Hello,

We sell garden tools through hardware shops and want to add one-hand bypass pruning shears. They are for home gardeners who cut live stems up to 15 mm thick on roses, shrubs and young fruit trees. We expect to sell about 50,000 a year.

The cut must be clean, and thin shoots must not fold between the jaws. Reckon with 200 N from a normal hand. A strong one reaches 300 N, and that must not bend anything. The shears should open by themselves, and closing them empty should take no more than 15 N. Fully squeezed, they must leave at least 15 mm between the grips for the fingers. We want them to last 100,000 cuts.

They have to lock shut, and the thumb of the hand that holds them must work the lock. Locked, they must stay shut when someone pulls the grips apart with 150 N.

They go into our existing belt pouch, which takes 225 x 55 x 25 mm, and should weigh no more than 300 g.

They live outdoors, in rain, frost and sap, and are often put away wet. The cutting edge must neither rust nor chip easily. The grips must not feel cold to bare hands. We have promised our shops a range without plastics, and that covers every piece. Owners should be able to take up wear at the joint with ordinary hand tools.

Our works forges, casts, presses, machines, moulds, heat-treats, grinds, plates and does joinery, and we have regular suppliers for fasteners, bearings, wire goods, rubber and packaging.

Please let us have a proposal.

Kind regards

---

**Levers, jaws and the pouch**

The hand and the stem set the size. Four fingers need a grip of about 88 mm. It starts 53 mm behind the pivot, clear of the parked latch, so the squeeze acts about 104 mm behind it. At 300 N the arms then see 300 N x 104 mm = 31.2 N m. A stem 30 mm ahead of the pivot takes 31.2 / 0.03 = 1040 N, and the pivot takes both forces, 1340 N.

The opening angle decides how deep a stem can lie. At 35 degrees a 15 mm stem settles with its centre about 37 mm from the pivot, so the lever ratio is 104 / 37 = 2.8 and 200 N at the hand gives 560 N. At 25 degrees the same stem would lie 47 mm out or more, on the upturned end of the hook, with a ratio near 2. I take 35 degrees. The price is a reach of about 104 mm over the open grips.

The jaws reach 68 mm and the grips end 141 mm behind the pivot, 209 mm in all. The pouch would take 16 mm more, but length behind the hand adds no leverage.

**Two arms and a separate blade**

Each arm carries a grip, half the spring seating, a stop and one jaw. Blanked plate is the simple alternative. But the spring is 10 mm across and needs a seat and a peg, and the scales need a step to butt against. A 4 mm plate has neither. I forge both arms in C45 steel: 14 mm thick in the bow and 4 mm in the tang. At 50,000 a year the dies are well used. Forging asks for one flat parting, 6 degrees of draft, round edges and at least 1 mm of stock where I mill. At the front of the grip the tang is milled from 10.4 mm down to 6.4 mm deep, so that the scales can close round its edge. There it sees 300 N x 51 mm on a section 4 mm thick, about 560 MPa. The 1.5 mm radius in the corners raises that to some 770 MPa, which steel hardened to 45 HRC still carries.

I could forge the cutting edge onto its arm. It would then be C45, and plating does not survive on a ground edge, so it would rust. A separate blade can be stainless. I choose 420 at about 53 HRC, blanked from strip and ground to 3 mm. Harder tool steel would stay sharp longer, but it rusts and chips sooner, and the brief names both.

Two stainless rivets, 26.7 mm apart on opposite sides of the pivot, fix the blade to its arm. The torque puts 31,200 / 26.7 = 1170 N on each, or 145 MPa of shear in a 3.2 mm shank. The front one fills a round hole. The rear one lies in a slot that points at the front one, with 0.25 mm to spare each way, so the hole distance may scatter without letting the blade turn on its arm.

**Keeping thin shoots from folding**

A shoot folds when it finds a gap between blade and hook. The blade is given a set of 0.25 mm toward the hook at its tip and is sprung flat when fitted, so its edge rubs. It runs on a ground land about 2.5 mm wide, and wider toward the tip, along the hook's counter edge. Behind the land the face is relieved by 0.5 mm for sap. The bevel is on the front only, 16 degrees with a 23 degree facet at the edge, so the back stays flat against the hook.

The pivot must hold this fit for years. A plain rivet cannot be adjusted, and a nut with a nylon ring breaks the promise on plastics. So the bolt screws into the hook arm, and a thin steel nut behind a washer jams it there. Its 8.46 mm shoulder turns in an 8.5 mm bore. The shoulder is 7 mm long and the blade and its arm together are 7.5 mm, so the shoulder never lands on the hook arm and the thread alone sets the end play, 0.02 mm. The owner loosens the 13 mm nut, turns a 3 mm key in the bolt's tip and tightens again. The bolt is cold headed in 420 stainless, which needs no coating in the fit or the thread.

**Opening, stopping and locking**

A coil spring sits 25.5 mm behind the pivot, ahead of the fingers. Further back it would need a longer stroke and lie between them. With 1 mm wire, a 9 mm mean diameter and 11 active coils, its rate is 80,000 / (8 x 9³ x 11) = 1.25 N/mm. It is 49 mm long free, 38 mm with the jaws open and 23.5 mm fully squeezed, so it stays on its pegs. Squeezed, it pushes with 32 N, which is 32 x 25.5 / 104 = 8 N at the hand.

Two lugs between the handles meet as the closing stop. They meet 1.2 degrees past the latched position, which takes the blade's tip 1.4 mm further past the hook. The opening stop is a tooth on the blade that meets a radial wall in the hook arm, hidden under the blade arm's head. If the grips are pulled apart with 150 N, 15.6 N m on a lever of 9.9 mm gives 1580 N, about 270 MPa on the contact.

For the lock, a wire loop over the grip ends would carry only 150 x 104 / 141 = 111 N, but the thumb of the working hand cannot reach it. I put a swinging latch on the blade arm's lug, 40 mm behind the pivot, and accept 150 x 104 / 40 = 390 N. Its lip enters a groove in the other lug, whose flat wall holds it past centre. A squeeze to the stop frees the lip by 0.8 mm. The pad stands 1.65 mm above the grips for the thumb. A ridge under the latch drops into a vee when it is parked, drawn in by a bought wave washer. The latch has a pad, a lip and a ridge in one small piece, so I die cast it in zinc. It turns with a shouldered stainless rivet.

**Grips without plastic**

Wood is warm to the touch. Four mahogany scales lie on the tangs, 5 mm thick over the faces and with a 2 mm rim that closes round the edge. Without the rims the fingers would press on a bare strip of steel 4 mm wide. They are symmetrical, so one routed shape serves all four places, with the grain along the grip. Ordinary rivets swell as they are set and can split the wood. Cutler's rivets avoid that: a solid brass half presses into a tubular half, 2.45 mm in 2.4 mm. There are three to a grip, and both halves are cold headed. Their heads lie 1.5 mm below the wood, because brass flush with it would touch the skin.

**Putting it together**

Scales and rivets go on the hook arm, then on the blade arm. The latch, wave washer and latch rivet follow, and the rivet's tail is spun to a dome. The blade is laid on its arm with a mandrel through both bores, and its pins are set. The blade half goes on the hook arm, then bolt, washer and nut. The bolt is set so that the blade rubs, and the nut is tightened. The spring goes on last.

**Check against the brief**

- Pouch, 225 x 55 x 25 mm: met, at 209 x 49 x 21.5 mm over bolt head and tip. When latched, the hook's end covers the blade's point and reaches about 2 mm past it. A hook 3.5 mm shorter would leave the point about 1 mm clear, where it could scratch the pouch and stab a hand that reaches in.
- Mass, 300 g: met, about 250 g from the volumes of the pieces.
- 15 mm stems: the jaws admit them. Whether 200 N cuts every kind of wood is to be tested.
- Clean cut on thin shoots: to be tested, as is the force of the blade's set.
- 300 N without bending: to be tested. I estimate about 1090 MPa of compression in the blade arm's neck and 920 MPa in a corner of the hook arm's stop pocket, against a yield near 1200 MPa. These are the tightest places. If the neck takes a set, it must be made deeper before the dies are cut.
- Opening by itself: the spring still pushes with 13 N at 35 degrees. Whether that frees a sappy blade is to be tested.
- Closing empty, 15 N: the spring takes 8 N. The rub of the blade comes on top and is to be tested.
- Finger room, 15 mm: met when the stops just touch, with 16.9 mm near the ends of the grips, but missed in a strong hand. A harder squeeze bends the slim tangs. By the steel alone each gives about 0.8 mm there at 200 N and 1.2 mm at 300 N, which leaves 15.3 and 14.5 mm. The bows give a little more and the wood helps a little, so 200 N is too close to call and 300 N falls about 0.5 mm short. The grips therefore need half a degree more splay, which is not in the model yet. It adds 1.4 mm of room and leaves the width at 49 mm, as the bows stay wider than the grips. As that alters the forgings, the room is to be measured on trial arms before the dies are cut. The grips start 1 mm behind the parked latch, which rests against the forged arm. If they started 4 mm further forward, the latch would leave only about 10 mm over their first 3 mm. The price is 4 mm of length and some 5% more stress in the blade arm's neck.
- 100,000 cuts: to be tested. The spring reaches about 850 MPa of shear, near the limit for long life.
- Lock worked by the thumb: to be tested with left and right hands. The pad lies just ahead of the grips, on the front face only.
- Lock against 150 N: to be tested. With the pull 104 mm behind the pivot the latch rivet sees 390 N / 4.9 mm² = 80 MPa of shear, plus bending. With the latch's middle 1.2 mm above the rivet's shoulder, that is about 300 MPa in the 2.5 mm shank. Soft 304 wire yields near 200 MPa, so the rivet needs harder wire before release. A thick enough shank would leave its 3 mm body almost no shoulder. A pull at the grip ends adds over a third. The rivet's hole leaves only about 1.7 mm of lug beside it.
- Rust and chipping of the edge, and weather: the stainless blade resists rust, but hardened 420 can spot when it is put away wet, so both are to be tested. The blade wants honing sooner than tool steel at 60 HRC. The arms are chrome plated except on the hook arm's sliding face and thread and in the blade arm's bore, which rely on oil. Rain can wash that out, so rust there stays open, and a lasting grease or a coating has to be chosen and tried wet. Whether the scales swell or split in rain and frost is also to be tested, with their varnish on.
- Warm grips: the wood covers both faces and, about 2 mm thick, the tang's edge. The brass rivet heads lie 1.5 mm deep in recesses 6 mm wide. The feel in frost is still to be tested, and with it whether soft skin reaches the heads.
- No plastics: met, as every piece is metal or wood. The scales' varnish must then be free of synthetic resin.
- Wear taken up with ordinary tools: met, with a key and a spanner. The riveted blade cannot be changed by the owner.

design.py (build123d, millimetres) builds the pieces and their assembly, and ends with product, the parts list, where each made piece names the folder of its shop programs. Its other words: bodies: what moves as one, the first standing still; joins: how the copies of a body hold; joints: a tree, each at 0 in the pose drawn; after: joints that move first; holds_by: the pair that keeps a setting, or hand, or load; flexible: thin and springy; stops: copies that meet at the end of a range; springs: their two ends; order: each copy with the way it comes from, and how far; show: about six seconds of the product at work; stands: false if it is held, hung or bolted down; set: formed after fitting; yearly: how many are made in a year; spec: the ratings, loads, sizes and flows of such a product.

FILE: design.py
"""Bypass pruning shears, shut and latched. The pivot is the z axis, the jaws point to +x, the front is up."""
from math import cos, radians, sin, tan

from build123d import *


# Outlines are lists of corners: (x, y) or (x, y, radius).
BLADE_SIDE, HOOK_SIDE = -1, 1  # the side of y on which each arm has its handle

# Grips
GRIP_X, GRIP_Y, GRIP_SPLAY = -53, 14.77, 1  # clear of the parked latch
GRIP_L, GRIP_W, GRIP_TAPER, GRIP_END_R, GRIP_EDGE_R = 88, 10.4, 0.8, 6, 3
TANG_T, SCALE_T = 4, 5
RIM_W, RIM_GAP, RIM_R = 2, 0.1, 1.5  # the scales' rims close round the tang's edge; the radius is in its front corners
RIVET_FIRST, RIVET_PITCH, RIVET_HEAD_D = 16, 29, 5.8
RIVETS = [(-RIVET_FIRST - k * RIVET_PITCH, 0) for k in range(3)]
RIVET_HEAD_T, RIVET_LEAD, RIVET_RECESS_D = 1, 0.2, 6
RIVET_SUNK = 1.5  # the heads lie below the wood, out of the skin's reach
TANG_HOLE_D, SCALE_HOLE_D = 3.6, 3.5  # the tubes are snug in the wood
TUBE_D, TUBE_L, TUBE_BORE, TUBE_DEPTH = 3.5, 9, 2.4, 6.5
STEM_D, STEM_L = 2.45, 7.5  # knurled and tight in the tube

# Forged arms, parted at z = 0
DRAFT, FORGE_STOCK, STEP_LEAN = 6, 1, 1.5
ARM_Z, ARM_EDGE_R, BLEND_R = TANG_T / 2 + SCALE_T, 3, 1.2
RUN_OUT_R = 4.2  # where a milled edge runs out into the forging
BOLSTER_IN, BOLSTER_OUT = (12.5, 18), (12, 28)  # straight length ahead of the scales, radius into the bow
BOW_IN = [(-14.3, 9.8, 6), (-25, 16.3, 8)]
BOW_OUT = [(-21.4, 27.2, 17)]
NOSE = [(-4.3, -10.2, 15), (4.8, -8.6, 6), (14.3, 3.7, 16), (30.6, 6, 3.5), (30.6, 13.4, 3.5), (20, 13.2, 25),
        (7, 9.7, 35), (-14.3, 10, 7.5)]  # the blade arm's head, whose nose backs the blade
BOSS = [(-4, 10.2, 15), (9.5, 9, 8), (10.5, -10, 9), (-14.3, -10, 11)]  # the hook arm's head
CLEAR_Z, ACROSS = 10, 90  # cuts reach past the arm
NOSE_TOP = [(32, CLEAR_Z), (16, CLEAR_Z), (16, ARM_Z + 0.1), (22, ARM_Z - 0.1, 40), (32, 4.5)]  # (x, z): it falls toward its tip
LAND_Z = 0.7  # a bow drops to this height for the other arm to cross
RAMP_R = 6  # the ramp runs out into the land with this radius
RAMP = [(-12, CLEAR_Z), (-12, ARM_Z + 0.3), (-4, ARM_Z - 0.3, 5), (0, LAND_Z, RAMP_R), (ACROSS, LAND_Z), (ACROSS, CLEAR_Z)]
RAMP_FOOT = {HOOK_SIDE: Location((-14.4, 8), -15),  # place and angle
             BLADE_SIDE: Location((-7, -9.6), 75)}  # close behind the blade's tail
RAMP_REACH = {HOOK_SIDE: 30, BLADE_SIDE: 13}  # along the foot to the far side of the head
NECK_R = 3  # the blade's seat runs out into the arm's neck with this radius
SHOULDER_OFFSET, SHOULDER_ANGLE = 6.6, 40  # the straight at which the hook arm's sliding face ends
HOOK_BACK = [(0, -7.3), (31.5, -15.8, 47), (51.5, -9.3, 26), (68.9, 9.4, 1.6), (65.4, 13.4, 1.6)]  # its end covers the blade's point
HOLLOW, HOLLOW_STOCK = [(50, -3, 25), (30, -6.8, 35)], 1.6  # holds the stem
HOOK = HOOK_BACK + [(x, y + HOLLOW_STOCK, r) for x, y, r in HOLLOW] + [(0, 5.3)]
COUNTER_EDGE = [(71.4, 14), (71.4, 7.1), (66.1, 12, 1.6), *HOLLOW, (8, 1.1, RUN_OUT_R), (13, 14)]  # milled square to the sliding face
SAP_RELIEF = [(66, -20), (66, 0.5), (50, -5.6, 27), (29.7, -9.3, 37), (13, -3.3, RUN_OUT_R), (2, -20)]  # leaves a land along the counter edge
SAP_DEPTH = 0.5
HOOK_ROOT_Z, HOOK_SLOPE, HOOK_EDGE_R = 6.3, 1.8, 1
LUG_X, LUG_W, LUG_ROOT = -39.3, 8.2, 15  # the two lugs meet as the closing stop
LUG_Z, LUG_EDGE_R, LUG_CORNER_R = 4, 1, 1.5
LUG_FACE, LUG_FACE_Y = {BLADE_SIDE: 3, HOOK_SIDE: 2.7}, 9  # milled fronts under the latch, and where they end
OPEN, SQUEEZE = 35, 1.2  # degrees from latched to the opening stop and to the closing stop

# Blade
BLADE_T = 3
SEAT_Z = BLADE_T / 2
# The set: the free blade is bent toward the hook, 0.25 at the tip. It sits sprung flat, and so presses its edge on the hook.
SET_X, SET_ANGLE = 17, 0.3
EDGE_CENTRE, EDGE_R, EDGE_HEEL, EDGE_TIP = (26.3, 33), 45, 252, 327.5
EDGE_RUN, TIP_R = 1.5, 0.4  # the edge runs on straight past both ends of its arc
PLUNGE, BEVEL_SWEEP = 247, 90  # where the bevel starts and how far it runs, in degrees about the edge's centre
BEVEL_W, BEVEL_ANGLE, EDGE_ANGLE = 9.7, 16, 23
BLADE_BACK = [(51, 8, 55), (26.7, 12.7, 60), (7.5, 9.4, 35)]
BLADE_TAIL = [(-7.8, 1.4, 4), (-13.8, -3.6, 3), (-13.8, -7.8, 3), (1.5, -11, 18), (7.8, -9.3, 1.6), (9.6, -7.8, 1.6)]
PINS, PIN_TAIL_D = [(13.7, 6.9), (-10.2, -5)], 3.8  # rivets, upset into recesses in the arm's face
PIN_D, PIN_HEAD_D, PIN_SUNK = 3.2, 4.4, 0.2  # swelled to the width of its holes; the countersunk head lies below the sliding face
PIN_SINK_D = PIN_HEAD_D + 2 * PIN_SUNK
PIN_TAIL_T, PIN_TAIL_R = 2, 0.8
PIN_FLOAT = 0.25  # each way: the rear pin lies in a slot of the blade that points at the front pin
PIN_SLOT = Plane(PINS[1], x_dir=Vector(PINS[0]) - Vector(PINS[1]), z_dir=(0, 0, 1)).location

# Opening stop: a tooth on the blade swings in a pocket of the hook arm up to its radial end wall
STEP_OFFSET = 12.9  # the step that leads into it, parallel to the shoulder
STEP_W, STEP_R = 8, 2  # its width and the radius at its foot
TOOTH_ANGLE, TOOTH = 135, [(13.4, 0.8), (7.3, 1.2)]  # its flank: (distance from the pivot, radius)
STOP_WALL = [(13, 1.6), (7.8, 1.6)]  # likewise
POCKET, POCKET_Z = [(6.7, 14.4), (0.5, 14.6), (-4.7, 10.1, 1.6), (-10.4, 10.1, 5)], -SEAT_Z - 0.2

# Pivot: the bolt is screwed into the hook arm to set the play, and jammed there by the nut
BOLT_HEAD = [(6, 0), (6, 1.5, 1), (4.6, 2.8, 2), (3.7, 3), (3.1, 2.8), (0, 2.8)]  # (radius, height): a dome with a dished middle
SPOT_D, SPOT_Z = {BLADE_SIDE: 13, HOOK_SIDE: 16.5}, 6  # spot faces
BORE_D, SHOULDER_D, SHOULDER_L, END_PLAY = 8.5, 8.46, 7, 0.02
THREAD_D, THREAD_PITCH, THREAD_CHAMFER, THREAD_MOUTH_D, BOLT_L = 8, 1, 0.6, 9, 18.5  # M8 x 1
SOCKET_AF, SOCKET_DEPTH = 3, 3  # in the bolt's tip, for an ISO 2936 key
WASHER_BORE, WASHER_D, WASHER_T = 8.4, 16, 1.6  # ISO 7089 M8
NUT_AF, NUT_T = 13, 4  # ISO 4035 M8 x 1
NUT = [(0, 0), (6.5, 0), (7.75, 1), (7.75, NUT_T - 1), (6.5, NUT_T), (0, NUT_T)]  # its chamfers

# Spring and its seats
SPRING_X, SPRING_L, SPRING_D, SPRING_WIRE, SPRING_COILS = -25.5, 24, 10, 1, 11
SPRING_FREE = 49
SEAT = [(0, -5), (2.4, -4.8, 1.5), (3.6, -0.1), (4.9, 0.05, 0.4), (5.6, 6), (0, 6)]  # (radius, depth)

# Latch, about its rivet
LATCH_AT = (-39.8, -4.5)
LATCH_BODY = [(-3.5, -3.5, 3.3), (2.9, -3.5, 3.3), (4.1, 3, 12), (4.1, 12.2, 4), (-3.5, 12.2, 0.8)]
THUMB_PAD = [(2.9, 0.5, 1), (2.9, 10.9, 3), (-2.6, 10.9, 1.2)]
LATCH_T, PAD_H, LATCH_EDGE_R, LATCH_ROOT_R, LATCH_DRAFT = 2.4, 3, 0.6, 0.4, 2
LATCH_REACH, LIP_END, LIP_H = 10, 2, 2.3  # the lip under its free end
GROOVE_W, GROOVE_Z = 3.6, 0.5  # in the hook arm's lug: its flat wall holds the lip past centre
GROOVE_END = (LATCH_AT[0] + LIP_END, LATCH_AT[1] + LATCH_REACH + GROOVE_W / 2)
CATCH_L, LEAD_L, LEAD_ANGLE = 2.8, 2.5, 30  # that wall's length behind the rivet, and its lead-in
CATCH_AT = (LATCH_AT[0] - CATCH_L, LATCH_AT[1] + LATCH_REACH)
RIDGE_L, RIDGE_W, RIDGE_H, RIDGE_FLANK = 6.6, 1.5, 0.25, 30  # detent: a ridge under the latch
NOTCH_DEPTH = 0.45  # the vee across the lug into which the ridge drops when parked
WAVE_BORE, WAVE_D, WAVE_T = 3.2, 7, 0.6  # light M3 washer of one wave behind the lug, squeezed to this height
WAVE_SEAT_Z = FORGE_STOCK - LUG_Z  # milled back of the blade arm's lug
LATCH_Z = LUG_FACE[BLADE_SIDE] + RIDGE_H
LATCH_HOME, LATCH_PARKED = -6.6, 97.8  # degrees to the groove's blind end and to the forged arm
DOME_D, DOME_H, DOME_RIM, DOME_R = 5.4, 1.6, 0.3, 2.8
STUD_D, STUD_HOLE_D, STUD_HEAD_T, STUD_L = 3, 3.1, 1.2, LATCH_Z - WAVE_SEAT_Z + WAVE_T  # turns in the lug
STUD_HEAD_D, SHANK_D, LATCH_HOLE_D = 6, 2.5, 2.6


def polar(radius, angle, centre=(0, 0)):
    return centre[0] + radius * cos(radians(angle)), centre[1] + radius * sin(radians(angle))


def rounded(corners):
    """The face inside an outline."""
    with BuildSketch(mode=Mode.PRIVATE) as shape:
        with BuildLine():
            Polyline([c[:2] for c in corners], close=True)
        make_face()
        for x, y, radius in (c for c in corners if len(c) == 3):
            fillet(shape.vertices().sort_by_distance((x, y, 0))[0], radius)
    return shape.face()


def grip_place(side):
    """The middle of a grip's front end; the grip runs along -x."""
    return Location((GRIP_X, side * GRIP_Y), -side * GRIP_SPLAY)


def grip_point(side, x, y):
    return tuple((grip_place(side) * Pos(x, y)).position)[:2]


def grip_half_width(x):
    return GRIP_W / 2 - x * tan(radians(GRIP_TAPER))


def shoulder_place(side):
    """The shoulder of an arm's inner face; the face lies toward +x."""
    return Rot(Z=SHOULDER_ANGLE - 90) * Pos(X=-SHOULDER_OFFSET) if side == HOOK_SIDE else RAMP_FOOT[side]


def stop_place(side):
    """The middle of a lug's stop face, which lies along x and points at the pivot."""
    return Rot(Z=-side * SQUEEZE / 2) * Pos(LUG_X, 0)


def impression(corners, height, edge_radius, slope=0, taper=DRAFT):
    """What one die forms over an outline: drafted walls, round edges and a top that may fall toward +x."""
    with BuildPart(mode=Mode.PRIVATE) as form:
        with BuildSketch():
            add(rounded(corners))
        extrude(amount=height + 1)
        draft(form.faces().filter_by(Plane.XY, reverse=True), Plane.XY, taper)
        split(bisect_by=Plane.XY.offset(height).rotated((0, slope, 0)), keep=Keep.BOTTOM)
        fillet(form.faces().sort_by(Axis.Z)[-1].edges(), edge_radius)
    return form.part


def scale_outline(front=0, stock=0):
    near, far = grip_half_width(front) + stock, grip_half_width(-GRIP_L) + stock
    end_r = GRIP_END_R + min(stock, 0)  # smaller where the outline is drawn in
    return [(front, near), (-GRIP_L - stock, far, end_r), (-GRIP_L - stock, -far, end_r), (front, -near)]


def tang_edge(front=RUN_OUT_R, stock=0, radius=RUN_OUT_R):
    """The room round a tang's edge, which follows the scales' outline and runs out on both sides of the bolster."""
    upper, *end, lower = scale_outline(front, stock)
    return [(front, GRIP_W), (*upper, radius), *end, (*lower, radius), (front, -GRIP_W),
            (-2 * GRIP_L, -GRIP_W), (-2 * GRIP_L, GRIP_W)]


def pocket_outline():
    return POCKET + [(*polar(reach, TOOTH_ANGLE + OPEN), radius) for reach, radius in STOP_WALL]


def arm_outline(side):
    """Round the bow's inside, the tang, the bow's outside and the head. The bolster is as wide as the scales at their seats."""
    proud = TANG_T / 2 * tan(radians(DRAFT))
    end = (-GRIP_L - proud, GRIP_END_R + proud)
    tang = [(*grip_point(side, x, edge * side * (grip_half_width(x) + proud)), radius)
            for edge, (x, radius) in ((-1, BOLSTER_IN), (-1, end), (1, end), (1, BOLSTER_OUT))]
    inner, outer = ([(x, side * y, r) for x, y, r in bow] for bow in (BOW_IN, BOW_OUT))
    return inner + tang + outer + (BOSS if side == HOOK_SIDE else NOSE)


def spring_seat(side):
    """The half of a spring's seat and peg that one die forms."""
    with BuildPart(mode=Mode.PRIVATE) as seat:
        with BuildSketch():
            add(rounded([(SPRING_X + x, side * (SPRING_L / 2 + y), *r) for x, y, *r in SEAT]))
        revolve(axis=Axis((SPRING_X, 0, 0), (0, -1, 0)), revolution_arc=180)
    return seat.part


def arm_forging(side):
    """An arm as it leaves the dies: the blade arm's head lies above the parting, the hook arm's below."""
    lug = [(LUG_X + x * LUG_W / 2, side * y, LUG_CORNER_R)
           for x, y in ((-1, -FORGE_STOCK), (1, -FORGE_STOCK), (1, LUG_ROOT), (-1, LUG_ROOT))]
    branches = [impression(lug, LUG_Z, LUG_EDGE_R), spring_seat(side)]
    if side == HOOK_SIDE:
        branches.append(impression(HOOK, HOOK_ROOT_Z, HOOK_EDGE_R, HOOK_SLOPE))
    upper, *end, lower = scale_outline(stock=FORGE_STOCK)
    step, floor = GRIP_X - FORGE_STOCK, TANG_T / 2 + FORGE_STOCK
    with BuildPart() as arm:
        add(impression(arm_outline(side), ARM_Z, ARM_EDGE_R))
        for branch in branches:
            add(branch)
            fillet(arm.edges(Select.NEW).filter_by(Plane.XY, reverse=True), BLEND_R)
        add(grip_place(side) * impression([(*upper, ARM_EDGE_R), *end, (*lower, ARM_EDGE_R)], LUG_Z, LUG_EDGE_R))  # stock on the tang's edge
        with BuildSketch(Plane.XZ):  # tang
            add(rounded([(step, CLEAR_Z), (step - STEP_LEAN, floor, ARM_EDGE_R), (step - GRIP_L, floor), (step - GRIP_L, CLEAR_Z)]))
        extrude(amount=ACROSS, both=True, mode=Mode.SUBTRACT)
        mirror(about=Plane.XY)
        if side == BLADE_SIDE:
            with BuildSketch(Plane.XZ):  # top of the nose
                add(rounded(NOSE_TOP))
            extrude(amount=ACROSS, both=True, mode=Mode.SUBTRACT)
        with BuildSketch(RAMP_FOOT[side] * Plane.XZ.offset(-RAMP_REACH[side]).location):  # room for the other arm
            add(rounded([(x, side * z, *r) for x, z, *r in RAMP]))
        extrude(amount=ACROSS, mode=Mode.SUBTRACT)
    return arm.part


def machined_arm(side):
    """The cuts that both arms share."""
    with BuildPart() as arm:
        add(arm_forging(side))
        for face in (Rot(X=0), Rot(X=180)):  # seats of the scales
            with Locations(grip_place(side) * face * Pos(Z=TANG_T / 2)):
                Box(2 * GRIP_L, 2 * GRIP_W, ARM_Z, align=(Align.MAX, Align.CENTER, Align.MIN), mode=Mode.SUBTRACT)
        for edge in (tang_edge(), tang_edge(0, -RIM_W, RIM_R)):  # level with the scales, then narrower for their rims
            with BuildSketch(grip_place(side)):
                add(rounded(edge))
            extrude(amount=CLEAR_Z, both=True, mode=Mode.SUBTRACT)
        with Locations(grip_place(side)), Locations(RIVETS):
            Hole(TANG_HOLE_D / 2)
        with Locations(stop_place(side) * Pos(Y=-side * FORGE_STOCK)):
            Box(LUG_W + 2, 2 * FORGE_STOCK, 2 * ARM_Z, mode=Mode.SUBTRACT)
        with BuildSketch(Plane.XY.offset(LUG_FACE[side])), Locations((LUG_X, 0)):  # front of the lug
            Rectangle(LUG_W + 3 * BLEND_R, 2 * LUG_FACE_Y)
        extrude(amount=ARM_Z, mode=Mode.SUBTRACT)
        with Locations((0, 0, -side * (SPOT_Z + 1))):  # spot face for the bolt's head or the washer
            Cylinder(SPOT_D[side] / 2, 2, mode=Mode.SUBTRACT)
    return arm.part


def make_blade_arm():
    with BuildPart() as arm:
        add(machined_arm(BLADE_SIDE))
        with BuildSketch(shoulder_place(BLADE_SIDE) * Plane.XZ.offset(-RAMP_REACH[BLADE_SIDE]).location):  # seat of the blade
            add(rounded([(-NECK_R, -CLEAR_Z), (-NECK_R, SEAT_Z, NECK_R), (ACROSS, SEAT_Z), (ACROSS, -CLEAR_Z)]))
        extrude(amount=ACROSS, mode=Mode.SUBTRACT)
        Hole(BORE_D / 2)
        with Locations(Pos(Z=ARM_Z)), Locations(PINS):
            CounterBoreHole(PIN_D / 2, PIN_TAIL_D / 2, PIN_TAIL_T)
        with BuildSketch(Plane.XY.offset(WAVE_SEAT_Z)), Locations((LUG_X, 0)):  # back of the lug
            Rectangle(LUG_W + 3 * BLEND_R, 2 * LUG_FACE_Y)
        extrude(amount=-ARM_Z, mode=Mode.SUBTRACT)
        with Locations(LATCH_AT):
            Hole(STUD_HOLE_D / 2)
        with BuildSketch(Location((*LATCH_AT, LUG_FACE[BLADE_SIDE] - NOTCH_DEPTH), LATCH_PARKED) * Plane.XZ.location):  # detent
            add(rounded([(0, 0), polar(RIDGE_W, RIDGE_FLANK), polar(RIDGE_W, 180 - RIDGE_FLANK)]))
        extrude(amount=LUG_W * 2 / 3, both=True, mode=Mode.SUBTRACT)
    return arm.part


def make_hook_arm():
    with BuildPart() as arm:
        add(machined_arm(HOOK_SIDE))
        with Locations(shoulder_place(HOOK_SIDE)):  # sliding face
            Box(ACROSS, 2 * ACROSS, BLADE_T, align=(Align.MIN, Align.CENTER, Align.CENTER), mode=Mode.SUBTRACT)
        with BuildSketch(shoulder_place(HOOK_SIDE) * Pos(X=SHOULDER_OFFSET - STEP_OFFSET) * Plane.XZ.location):  # step
            add(rounded([(0, ARM_Z), (0, POCKET_Z, STEP_R), (STEP_W, POCKET_Z, STEP_R), (STEP_W, ARM_Z)]))
        extrude(amount=-ACROSS, mode=Mode.SUBTRACT)
        for outline, z in ((COUNTER_EDGE, -ARM_Z), (SAP_RELIEF, -SEAT_Z - SAP_DEPTH), (pocket_outline(), POCKET_Z)):
            with BuildSketch(Plane.XY.offset(z)):
                add(rounded(outline))
            extrude(amount=ARM_Z, mode=Mode.SUBTRACT)
        with Locations(Pos(Z=-SEAT_Z)):
            CounterSinkHole(THREAD_D / 2, THREAD_MOUTH_D / 2, counter_sink_angle=90)
        with BuildSketch(Plane.XY.offset(GROOVE_Z)):
            SlotCenterPoint((GROOVE_END[0] - LUG_W / 2, GROOVE_END[1]), GROOVE_END, GROOVE_W)
            add(rounded([CATCH_AT, polar(LEAD_L, 180 - LEAD_ANGLE, CATCH_AT), polar(LEAD_L, 180 + LEAD_ANGLE, CATCH_AT)]))
        extrude(amount=ARM_Z, mode=Mode.SUBTRACT)
    return arm.part


def blade_outline():
    """The blank: its back, stop tooth and tail, then the cutting edge from heel to tip."""
    sweep = (EDGE_TIP - EDGE_HEEL) / 2
    apex = polar(EDGE_R / cos(radians(sweep)), EDGE_HEEL + sweep, EDGE_CENTRE)
    heel = polar(-EDGE_RUN, EDGE_HEEL + 90, polar(EDGE_R, EDGE_HEEL, EDGE_CENTRE))
    tip = polar(EDGE_RUN, EDGE_TIP + 90, polar(EDGE_R, EDGE_TIP, EDGE_CENTRE))
    tooth = [(*polar(reach, TOOTH_ANGLE), radius) for reach, radius in TOOTH]
    return BLADE_BACK + tooth + BLADE_TAIL + [heel, (*apex, EDGE_R), (*tip, TIP_R)]


def make_blade():
    with BuildPart() as blade:
        with BuildSketch():
            add(rounded(blade_outline()))
        extrude(amount=BLADE_T)
        Hole(BORE_D / 2)
        with Locations(PINS[0]), Locations(Rot(X=180)):
            CounterSinkHole(PIN_D / 2, PIN_SINK_D / 2, counter_sink_angle=90)
        for width, depth, taper in ((PIN_D, BLADE_T, 0), (PIN_SINK_D, (PIN_SINK_D - PIN_D) / 2, 45)):  # slot and its countersink
            with BuildSketch(PIN_SLOT):
                SlotCenterToCenter(2 * PIN_FLOAT, width)
            extrude(amount=depth, taper=taper, mode=Mode.SUBTRACT)
        for width, angle in ((BEVEL_W, BEVEL_ANGLE), (BLADE_T / tan(radians(EDGE_ANGLE)), EDGE_ANGLE)):  # bevel, cutting edge
            with BuildSketch(Location(EDGE_CENTRE, PLUNGE) * Plane.XZ.location):
                top, low = (polar(run, -angle, (EDGE_R - width, BLADE_T)) for run in (-1, width + 2))
                add(rounded([top, low, (low[0], top[1])]))
            revolve(axis=Axis((*EDGE_CENTRE, 0), (0, 0, 1)), revolution_arc=BEVEL_SWEEP, mode=Mode.SUBTRACT)
    return blade.part

def turned(profile):
    """The round body of an outline in (radius, z)."""
    with BuildPart(mode=Mode.PRIVATE) as body:
        with BuildSketch(Plane.XZ):
            add(rounded(profile))
        revolve(axis=Axis.Z)
    return body.part


def make_pivot_bolt():
    """The head bears on z = 0."""
    with BuildPart() as bolt:
        add(turned([(0, 0)] + BOLT_HEAD))
        with BuildSketch():
            Circle(SHOULDER_D / 2)
        extrude(amount=-SHOULDER_L)
        with BuildSketch():
            Circle(THREAD_D / 2)
        extrude(amount=-BOLT_L)
        chamfer(bolt.edges().sort_by(Axis.Z)[0], THREAD_CHAMFER)
        with BuildSketch(Plane.XY.offset(-BOLT_L)):
            RegularPolygon(SOCKET_AF / 2, 6, major_radius=False)
        extrude(amount=SOCKET_DEPTH, mode=Mode.SUBTRACT)
    return bolt.part


def make_scale():
    with BuildPart() as wood:
        with BuildSketch():
            add(rounded(scale_outline()))
        extrude(amount=SCALE_T)
        fillet(wood.edges().group_by(Axis.Z)[-1].sort_by(Axis.X)[:-1], GRIP_EDGE_R)
        with BuildSketch():  # rim round the tang's edge
            add(rounded(scale_outline()))
            add(rounded(tang_edge(0, RIM_GAP - RIM_W, RIM_R)), mode=Mode.INTERSECT)
        extrude(amount=RIM_GAP - TANG_T / 2)
        with Locations(Pos(Z=SCALE_T)), Locations(RIVETS):
            CounterBoreHole(SCALE_HOLE_D / 2, RIVET_RECESS_D / 2, RIVET_SUNK + RIVET_HEAD_T)
    return wood.part

def rivet_half(d, length):
    """Profile of half a cutler's rivet, standing on its head."""
    return [(0, 0), (RIVET_HEAD_D / 2, 0), (RIVET_HEAD_D / 2, RIVET_HEAD_T), (d / 2, RIVET_HEAD_T, 0.2),
            (d / 2, length - 3 * RIVET_LEAD), (d / 2 - RIVET_LEAD, length), (0, length)]


def make_grip_rivet():
    return turned(rivet_half(STEM_D, STEM_L))


def make_rivet_tube():
    with BuildPart() as tube:
        add(turned(rivet_half(TUBE_D, TUBE_L)))
        with Locations((0, 0, TUBE_L)):
            Hole(TUBE_BORE / 2, TUBE_DEPTH)
    return tube.part


def make_latch():
    """Die cast, parted at its underside, z = 0."""
    with BuildPart() as latch:
        add(impression(LATCH_BODY, LATCH_T, LATCH_EDGE_R, taper=LATCH_DRAFT))
        add(Pos(Z=LATCH_T) * impression(THUMB_PAD, PAD_H, LATCH_EDGE_R))
        fillet(latch.faces().filter_by(Plane.XY).sort_by(Axis.Z)[1].inner_wires()[0].edges(), LATCH_ROOT_R)
        with BuildSketch():  # lip
            add(rounded(LATCH_BODY))
            with Locations((LIP_END, LATCH_REACH)):
                Rectangle(LUG_W, LUG_W, align=(Align.MAX, Align.MIN), mode=Mode.INTERSECT)
        extrude(amount=-LIP_H, taper=LATCH_DRAFT)
        fillet(latch.edges().filter_by(Axis.X).sort_by_distance((0, LATCH_REACH, 0))[0], LATCH_ROOT_R)
        with BuildSketch(Plane.XZ):  # detent ridge
            Trapezoid(RIDGE_W, RIDGE_H, RIDGE_FLANK, rotation=180, align=(Align.CENTER, Align.MIN))
        extrude(amount=RIDGE_L / 2, both=True)
        Cylinder(STUD_HOLE_D / 2, RIDGE_H, align=(Align.CENTER, Align.CENTER, Align.MAX), mode=Mode.SUBTRACT)
        with BuildSketch():
            Circle(LATCH_HOLE_D / 2)
        extrude(amount=LATCH_T, taper=-LATCH_DRAFT, mode=Mode.SUBTRACT)
    return latch.part


def latch_stud():
    """Profile of the latch rivet from its flat head up to the shank; the shoulder bears on the latch at z = 0."""
    back = -STUD_L - STUD_HEAD_T
    return [(0, back), (STUD_HEAD_D / 2, back, 0.5), (STUD_HEAD_D / 2, -STUD_L), (STUD_D / 2, -STUD_L), (STUD_D / 2, 0), (SHANK_D / 2, 0)]


def make_latch_rivet():
    """As set, with its tail spun to a dome on the latch."""
    dome = [(SHANK_D / 2, 0), (DOME_D / 2, 0), (DOME_D / 2, DOME_RIM), (DOME_D / 3, DOME_H, DOME_R), (0, DOME_H)]
    return turned(latch_stud() + [(r, LATCH_T + z, *radius) for r, z, *radius in dome])


def ring(bore, outside, height):
    with BuildPart() as body:
        Cylinder(outside / 2, height, align=(Align.CENTER, Align.CENTER, Align.MIN))
        Hole(bore / 2)
    return body.part


def make_spring():
    return ring(SPRING_D - 2 * SPRING_WIRE, SPRING_D, SPRING_L)


def make_washer():
    return ring(WASHER_BORE, WASHER_D, WASHER_T)


def make_wave_washer():
    return ring(WAVE_BORE, WAVE_D, WAVE_T)


def pin_head(shank):
    """Profile of a blade pin's 90 degree head, standing on z = 0."""
    return [(0, 0), (PIN_HEAD_D / 2, 0), (shank / 2, (PIN_HEAD_D - shank) / 2)]


def make_blade_pin():
    """As set."""
    top = ARM_Z + SEAT_Z - PIN_SUNK
    tail = [(PIN_D / 2, top - PIN_TAIL_T), (PIN_TAIL_D / 2, top - PIN_TAIL_T), (PIN_TAIL_D / 2, top, PIN_TAIL_R), (0, top)]
    return turned(pin_head(PIN_D) + tail)


def make_lock_nut():
    with BuildPart() as nut:
        with BuildSketch():
            RegularPolygon(NUT_AF / 2, 6, major_radius=False)
        extrude(amount=NUT_T)
        add(turned(NUT), mode=Mode.INTERSECT)
        Hole(THREAD_D / 2)
    return nut.part


BOLT_Z, NUT_Z = SPOT_Z + END_PLAY, -SPOT_Z - WASHER_T
LIFT = BOLT_L - BOLT_Z  # height of the arms' middle plane above the floor

if __name__ == "__main__":
    mid = Pos(Z=LIFT)
    grips = [mid * grip_place(side) for side in (HOOK_SIDE, BLADE_SIDE)]
    wood, stem, tube, pin = make_scale(), make_grip_rivet(), make_rivet_tube(), make_blade_pin()
    assembly = Compound(children=[
        mid * make_hook_arm(),  # Hook arm-1
        mid * make_blade_arm(),  # Blade arm-1
        mid * Pos(Z=-SEAT_Z) * make_blade(),  # Blade-1
        *[mid * Pos(x, y, PIN_SUNK - SEAT_Z) * pin for x, y in PINS],  # Blade pin
        mid * Pos(Z=BOLT_Z) * make_pivot_bolt(),  # Pivot bolt-1
        mid * Pos(Z=NUT_Z) * make_washer(),  # Washer-1
        mid * Pos(Z=NUT_Z) * Rot(X=180) * make_lock_nut(),  # Lock nut-1
        mid * Pos(SPRING_X, SPRING_L / 2) * Rot(X=90) * make_spring(),  # Spring-1
        mid * Pos(*LATCH_AT, WAVE_SEAT_Z - WAVE_T) * make_wave_washer(),  # Wave washer-1
        mid * Pos(*LATCH_AT, LATCH_Z) * make_latch(),  # Latch-1
        mid * Pos(*LATCH_AT, LATCH_Z) * make_latch_rivet(),  # Latch rivet-1
        *[grip * Rot(X=flip) * Pos(Z=TANG_T / 2) * wood for grip in grips for flip in (0, 180)],  # Scale
        *[grip * Pos(*at, ARM_Z - RIVET_SUNK) * Rot(X=180) * stem for grip in grips for at in RIVETS],  # Grip rivet
        *[grip * Pos(*at, RIVET_SUNK - ARM_Z) * tube for grip in grips for at in RIVETS],  # Rivet tube
    ])

FRONT, BACK = [0, 0, 1], [0, 0, -1]


def grip_steps(scales, rivets):
    return [{"put": [f"Scale-{scales[0]}"], "from": FRONT, "travel": 15},
            {"put": [f"Scale-{scales[1]}"], "from": BACK, "travel": 15},
            {"put": [f"Rivet tube-{k}" for k in rivets], "from": BACK, "travel": 20},
            {"put": [f"Grip rivet-{k}" for k in rivets], "from": FRONT, "travel": 20}]


HOOK_GRIP, BLADE_GRIP = grip_steps((1, 2), (1, 2, 3)), grip_steps((3, 4), (4, 5, 6))

product = {
    "name": "Bypass pruning shears",
    "yearly": 50000,
    "pieces": {
        "Hook arm": {"folder": "hook_arm", "material": "steel C45", "finish": "polished steel",  # chrome plated but for sliding face and thread
                     "threads": [{"male": False, "d": THREAD_D, "pitch": THREAD_PITCH,
                                  "from": [0, 0, -SEAT_Z], "to": [0, 0, -SPOT_Z]}]},
        "Blade arm": {"folder": "blade_arm", "material": "steel C45", "finish": "polished steel"},  # chrome plated but for the honed bore
        "Blade": {"folder": "blade", "material": "stainless steel 420", "finish": "light grey polished steel"},  # cutlery grade, ground bright
        "Pivot bolt": {"folder": "pivot_bolt", "material": "stainless steel 420", "finish": "polished steel",
                       "threads": [{"male": True, "d": THREAD_D, "pitch": THREAD_PITCH,
                                    "from": [0, 0, -BOLT_L], "to": [0, 0, -SHOULDER_L - THREAD_PITCH]}]},
        "Spring": {"folder": "spring", "material": "spring steel", "finish": "nickel"},
        "Latch": {"folder": "latch", "material": "zinc", "finish": "polished steel"},  # chrome plated
        "Latch rivet": {"folder": "latch_rivet", "material": "stainless steel 304", "finish": "stainless", "set": True},  # 304Cu rivet wire
        "Scale": {"folder": "scale", "material": "mahogany", "finish": "mahogany"},
        "Grip rivet": {"folder": "grip_rivet", "material": "brass C260", "finish": "brass"},
        "Rivet tube": {"folder": "rivet_tube", "material": "brass C260", "finish": "brass"},
        "Blade pin": {"folder": "blade_pin", "material": "stainless steel 304", "finish": "stainless", "set": True},  # 304Cu rivet wire
        "Washer": {"bought": "ISO7089 M8"},
        "Lock nut": {"bought": "ISO4035 M8x1"},
        "Wave washer": {"bought": "curved spring washer, one wave, 3.2 x 7 x 0.15, free height 1.0, 9 N",
                        "material": "stainless spring steel 301", "finish": "stainless", "flexible": True},
    },
    "bodies": {
        "hook": ["Hook arm-1"],
        "blade": ["Blade arm-1", "Blade-1", "Blade pin-1", "Blade pin-2", "Wave washer-1",
                  *[copy for step in BLADE_GRIP for copy in step["put"]]],
        "latch": ["Latch-1", "Latch rivet-1"],
    },
    "joins": [
        *[[f"Blade pin-{k}", copy, "stake"] for k in (1, 2) for copy in ("Blade arm-1", "Blade-1")],
        *[[f"Grip rivet-{k}", f"Rivet tube-{k}", "press"] for k in range(1, 7)],
        ["Latch rivet-1", "Latch-1", "stake"],
    ],
    "joints": [
        {"name": "jaws", "type": "hinge", "on": "hook", "moves": "blade", "at": [0, 0, LIFT], "axis": FRONT,
         "range": [-SQUEEZE, OPEN], "after": {"latch": LATCH_PARKED}, "holds_by": ["Latch-1", "Hook arm-1"]},
        {"name": "latch", "type": "hinge", "on": "blade", "moves": "latch", "at": [*LATCH_AT, LIFT + LATCH_Z], "axis": FRONT,
         "range": [LATCH_HOME, LATCH_PARKED], "after": {"jaws": -SQUEEZE}, "holds_by": ["Wave washer-1", "Latch rivet-1"]},
    ],
    "stops": [
        {"joint": "jaws", "at": -SQUEEZE, "between": ["Blade arm-1", "Hook arm-1"]},
        {"joint": "jaws", "at": OPEN, "between": ["Blade-1", "Hook arm-1"]},
        {"joint": "latch", "at": LATCH_HOME, "between": ["Latch-1", "Hook arm-1"]},
        {"joint": "latch", "at": LATCH_PARKED, "between": ["Latch-1", "Blade arm-1"]},
    ],
    "springs": [{"copy": "Spring-1", "from": ["hook", [SPRING_X, SPRING_L / 2, LIFT]], "to": ["blade", [SPRING_X, -SPRING_L / 2, LIFT]]}],
    "order": [
        {"put": ["Hook arm-1"]},
        *HOOK_GRIP,
        {"group": "blade half", "steps": [
            {"put": ["Blade arm-1"]},
            *BLADE_GRIP,
            {"put": ["Latch-1"], "from": FRONT, "travel": 15},
            {"put": ["Wave washer-1"], "from": BACK, "travel": 15},  # its ends on the lug, its crown toward the rivet's head
            {"put": ["Latch rivet-1"], "from": BACK, "travel": 20},
            {"put": ["Blade-1"], "from": BACK, "travel": 15},
            {"put": ["Blade pin-1", "Blade pin-2"], "from": BACK, "travel": 15}]},  # set with a mandrel through both pivot bores
        {"put": ["@blade half"], "from": FRONT, "travel": 30},
        {"put": ["Pivot bolt-1"], "from": FRONT, "travel": 30},  # screwed in by the socket in its tip
        {"put": ["Washer-1"], "from": BACK, "travel": 20},
        {"put": ["Lock nut-1"], "from": BACK, "travel": 20},  # snug while the key sets the blade to rub over two thirds of its edge, then 10 N m
        {"put": ["Spring-1"], "from": FRONT, "travel": 20},  # squeezed by hand and let onto its pegs with the jaws open
    ],
    "show": [
        {"move": {"jaws": -SQUEEZE}, "seconds": 0.3},
        {"move": {"latch": LATCH_PARKED}, "seconds": 0.8},
        *[{"move": {"jaws": angle}, "seconds": 1} for angle in (OPEN, -SQUEEZE, OPEN, -SQUEEZE)],
        {"move": {"latch": 0}, "seconds": 0.8},
        {"move": {"jaws": 0}, "seconds": 0.3},
    ],
    "stands": False,
    "spec": {"size": [209, 49, None], "use": "hand tool, outdoor",
             "loads": [{"on": "Blade arm-1", "newtons": 300, "way": [0, 1, 0], "at": [-104, -GRIP_Y, LIFT]},  # full squeeze
                       {"on": "Blade-1", "newtons": 1040, "way": [0, 1, 0], "at": [30, -5, LIFT]},  # the same on a stem 30 from the pivot
                       {"on": "Hook arm-1", "newtons": 1040, "way": [0, -1, 0], "at": [30, -5.7, LIFT - BLADE_T]},
                       {"joint": "jaws", "newtons": 150}]},  # grips pulled apart, against latch or stop
}
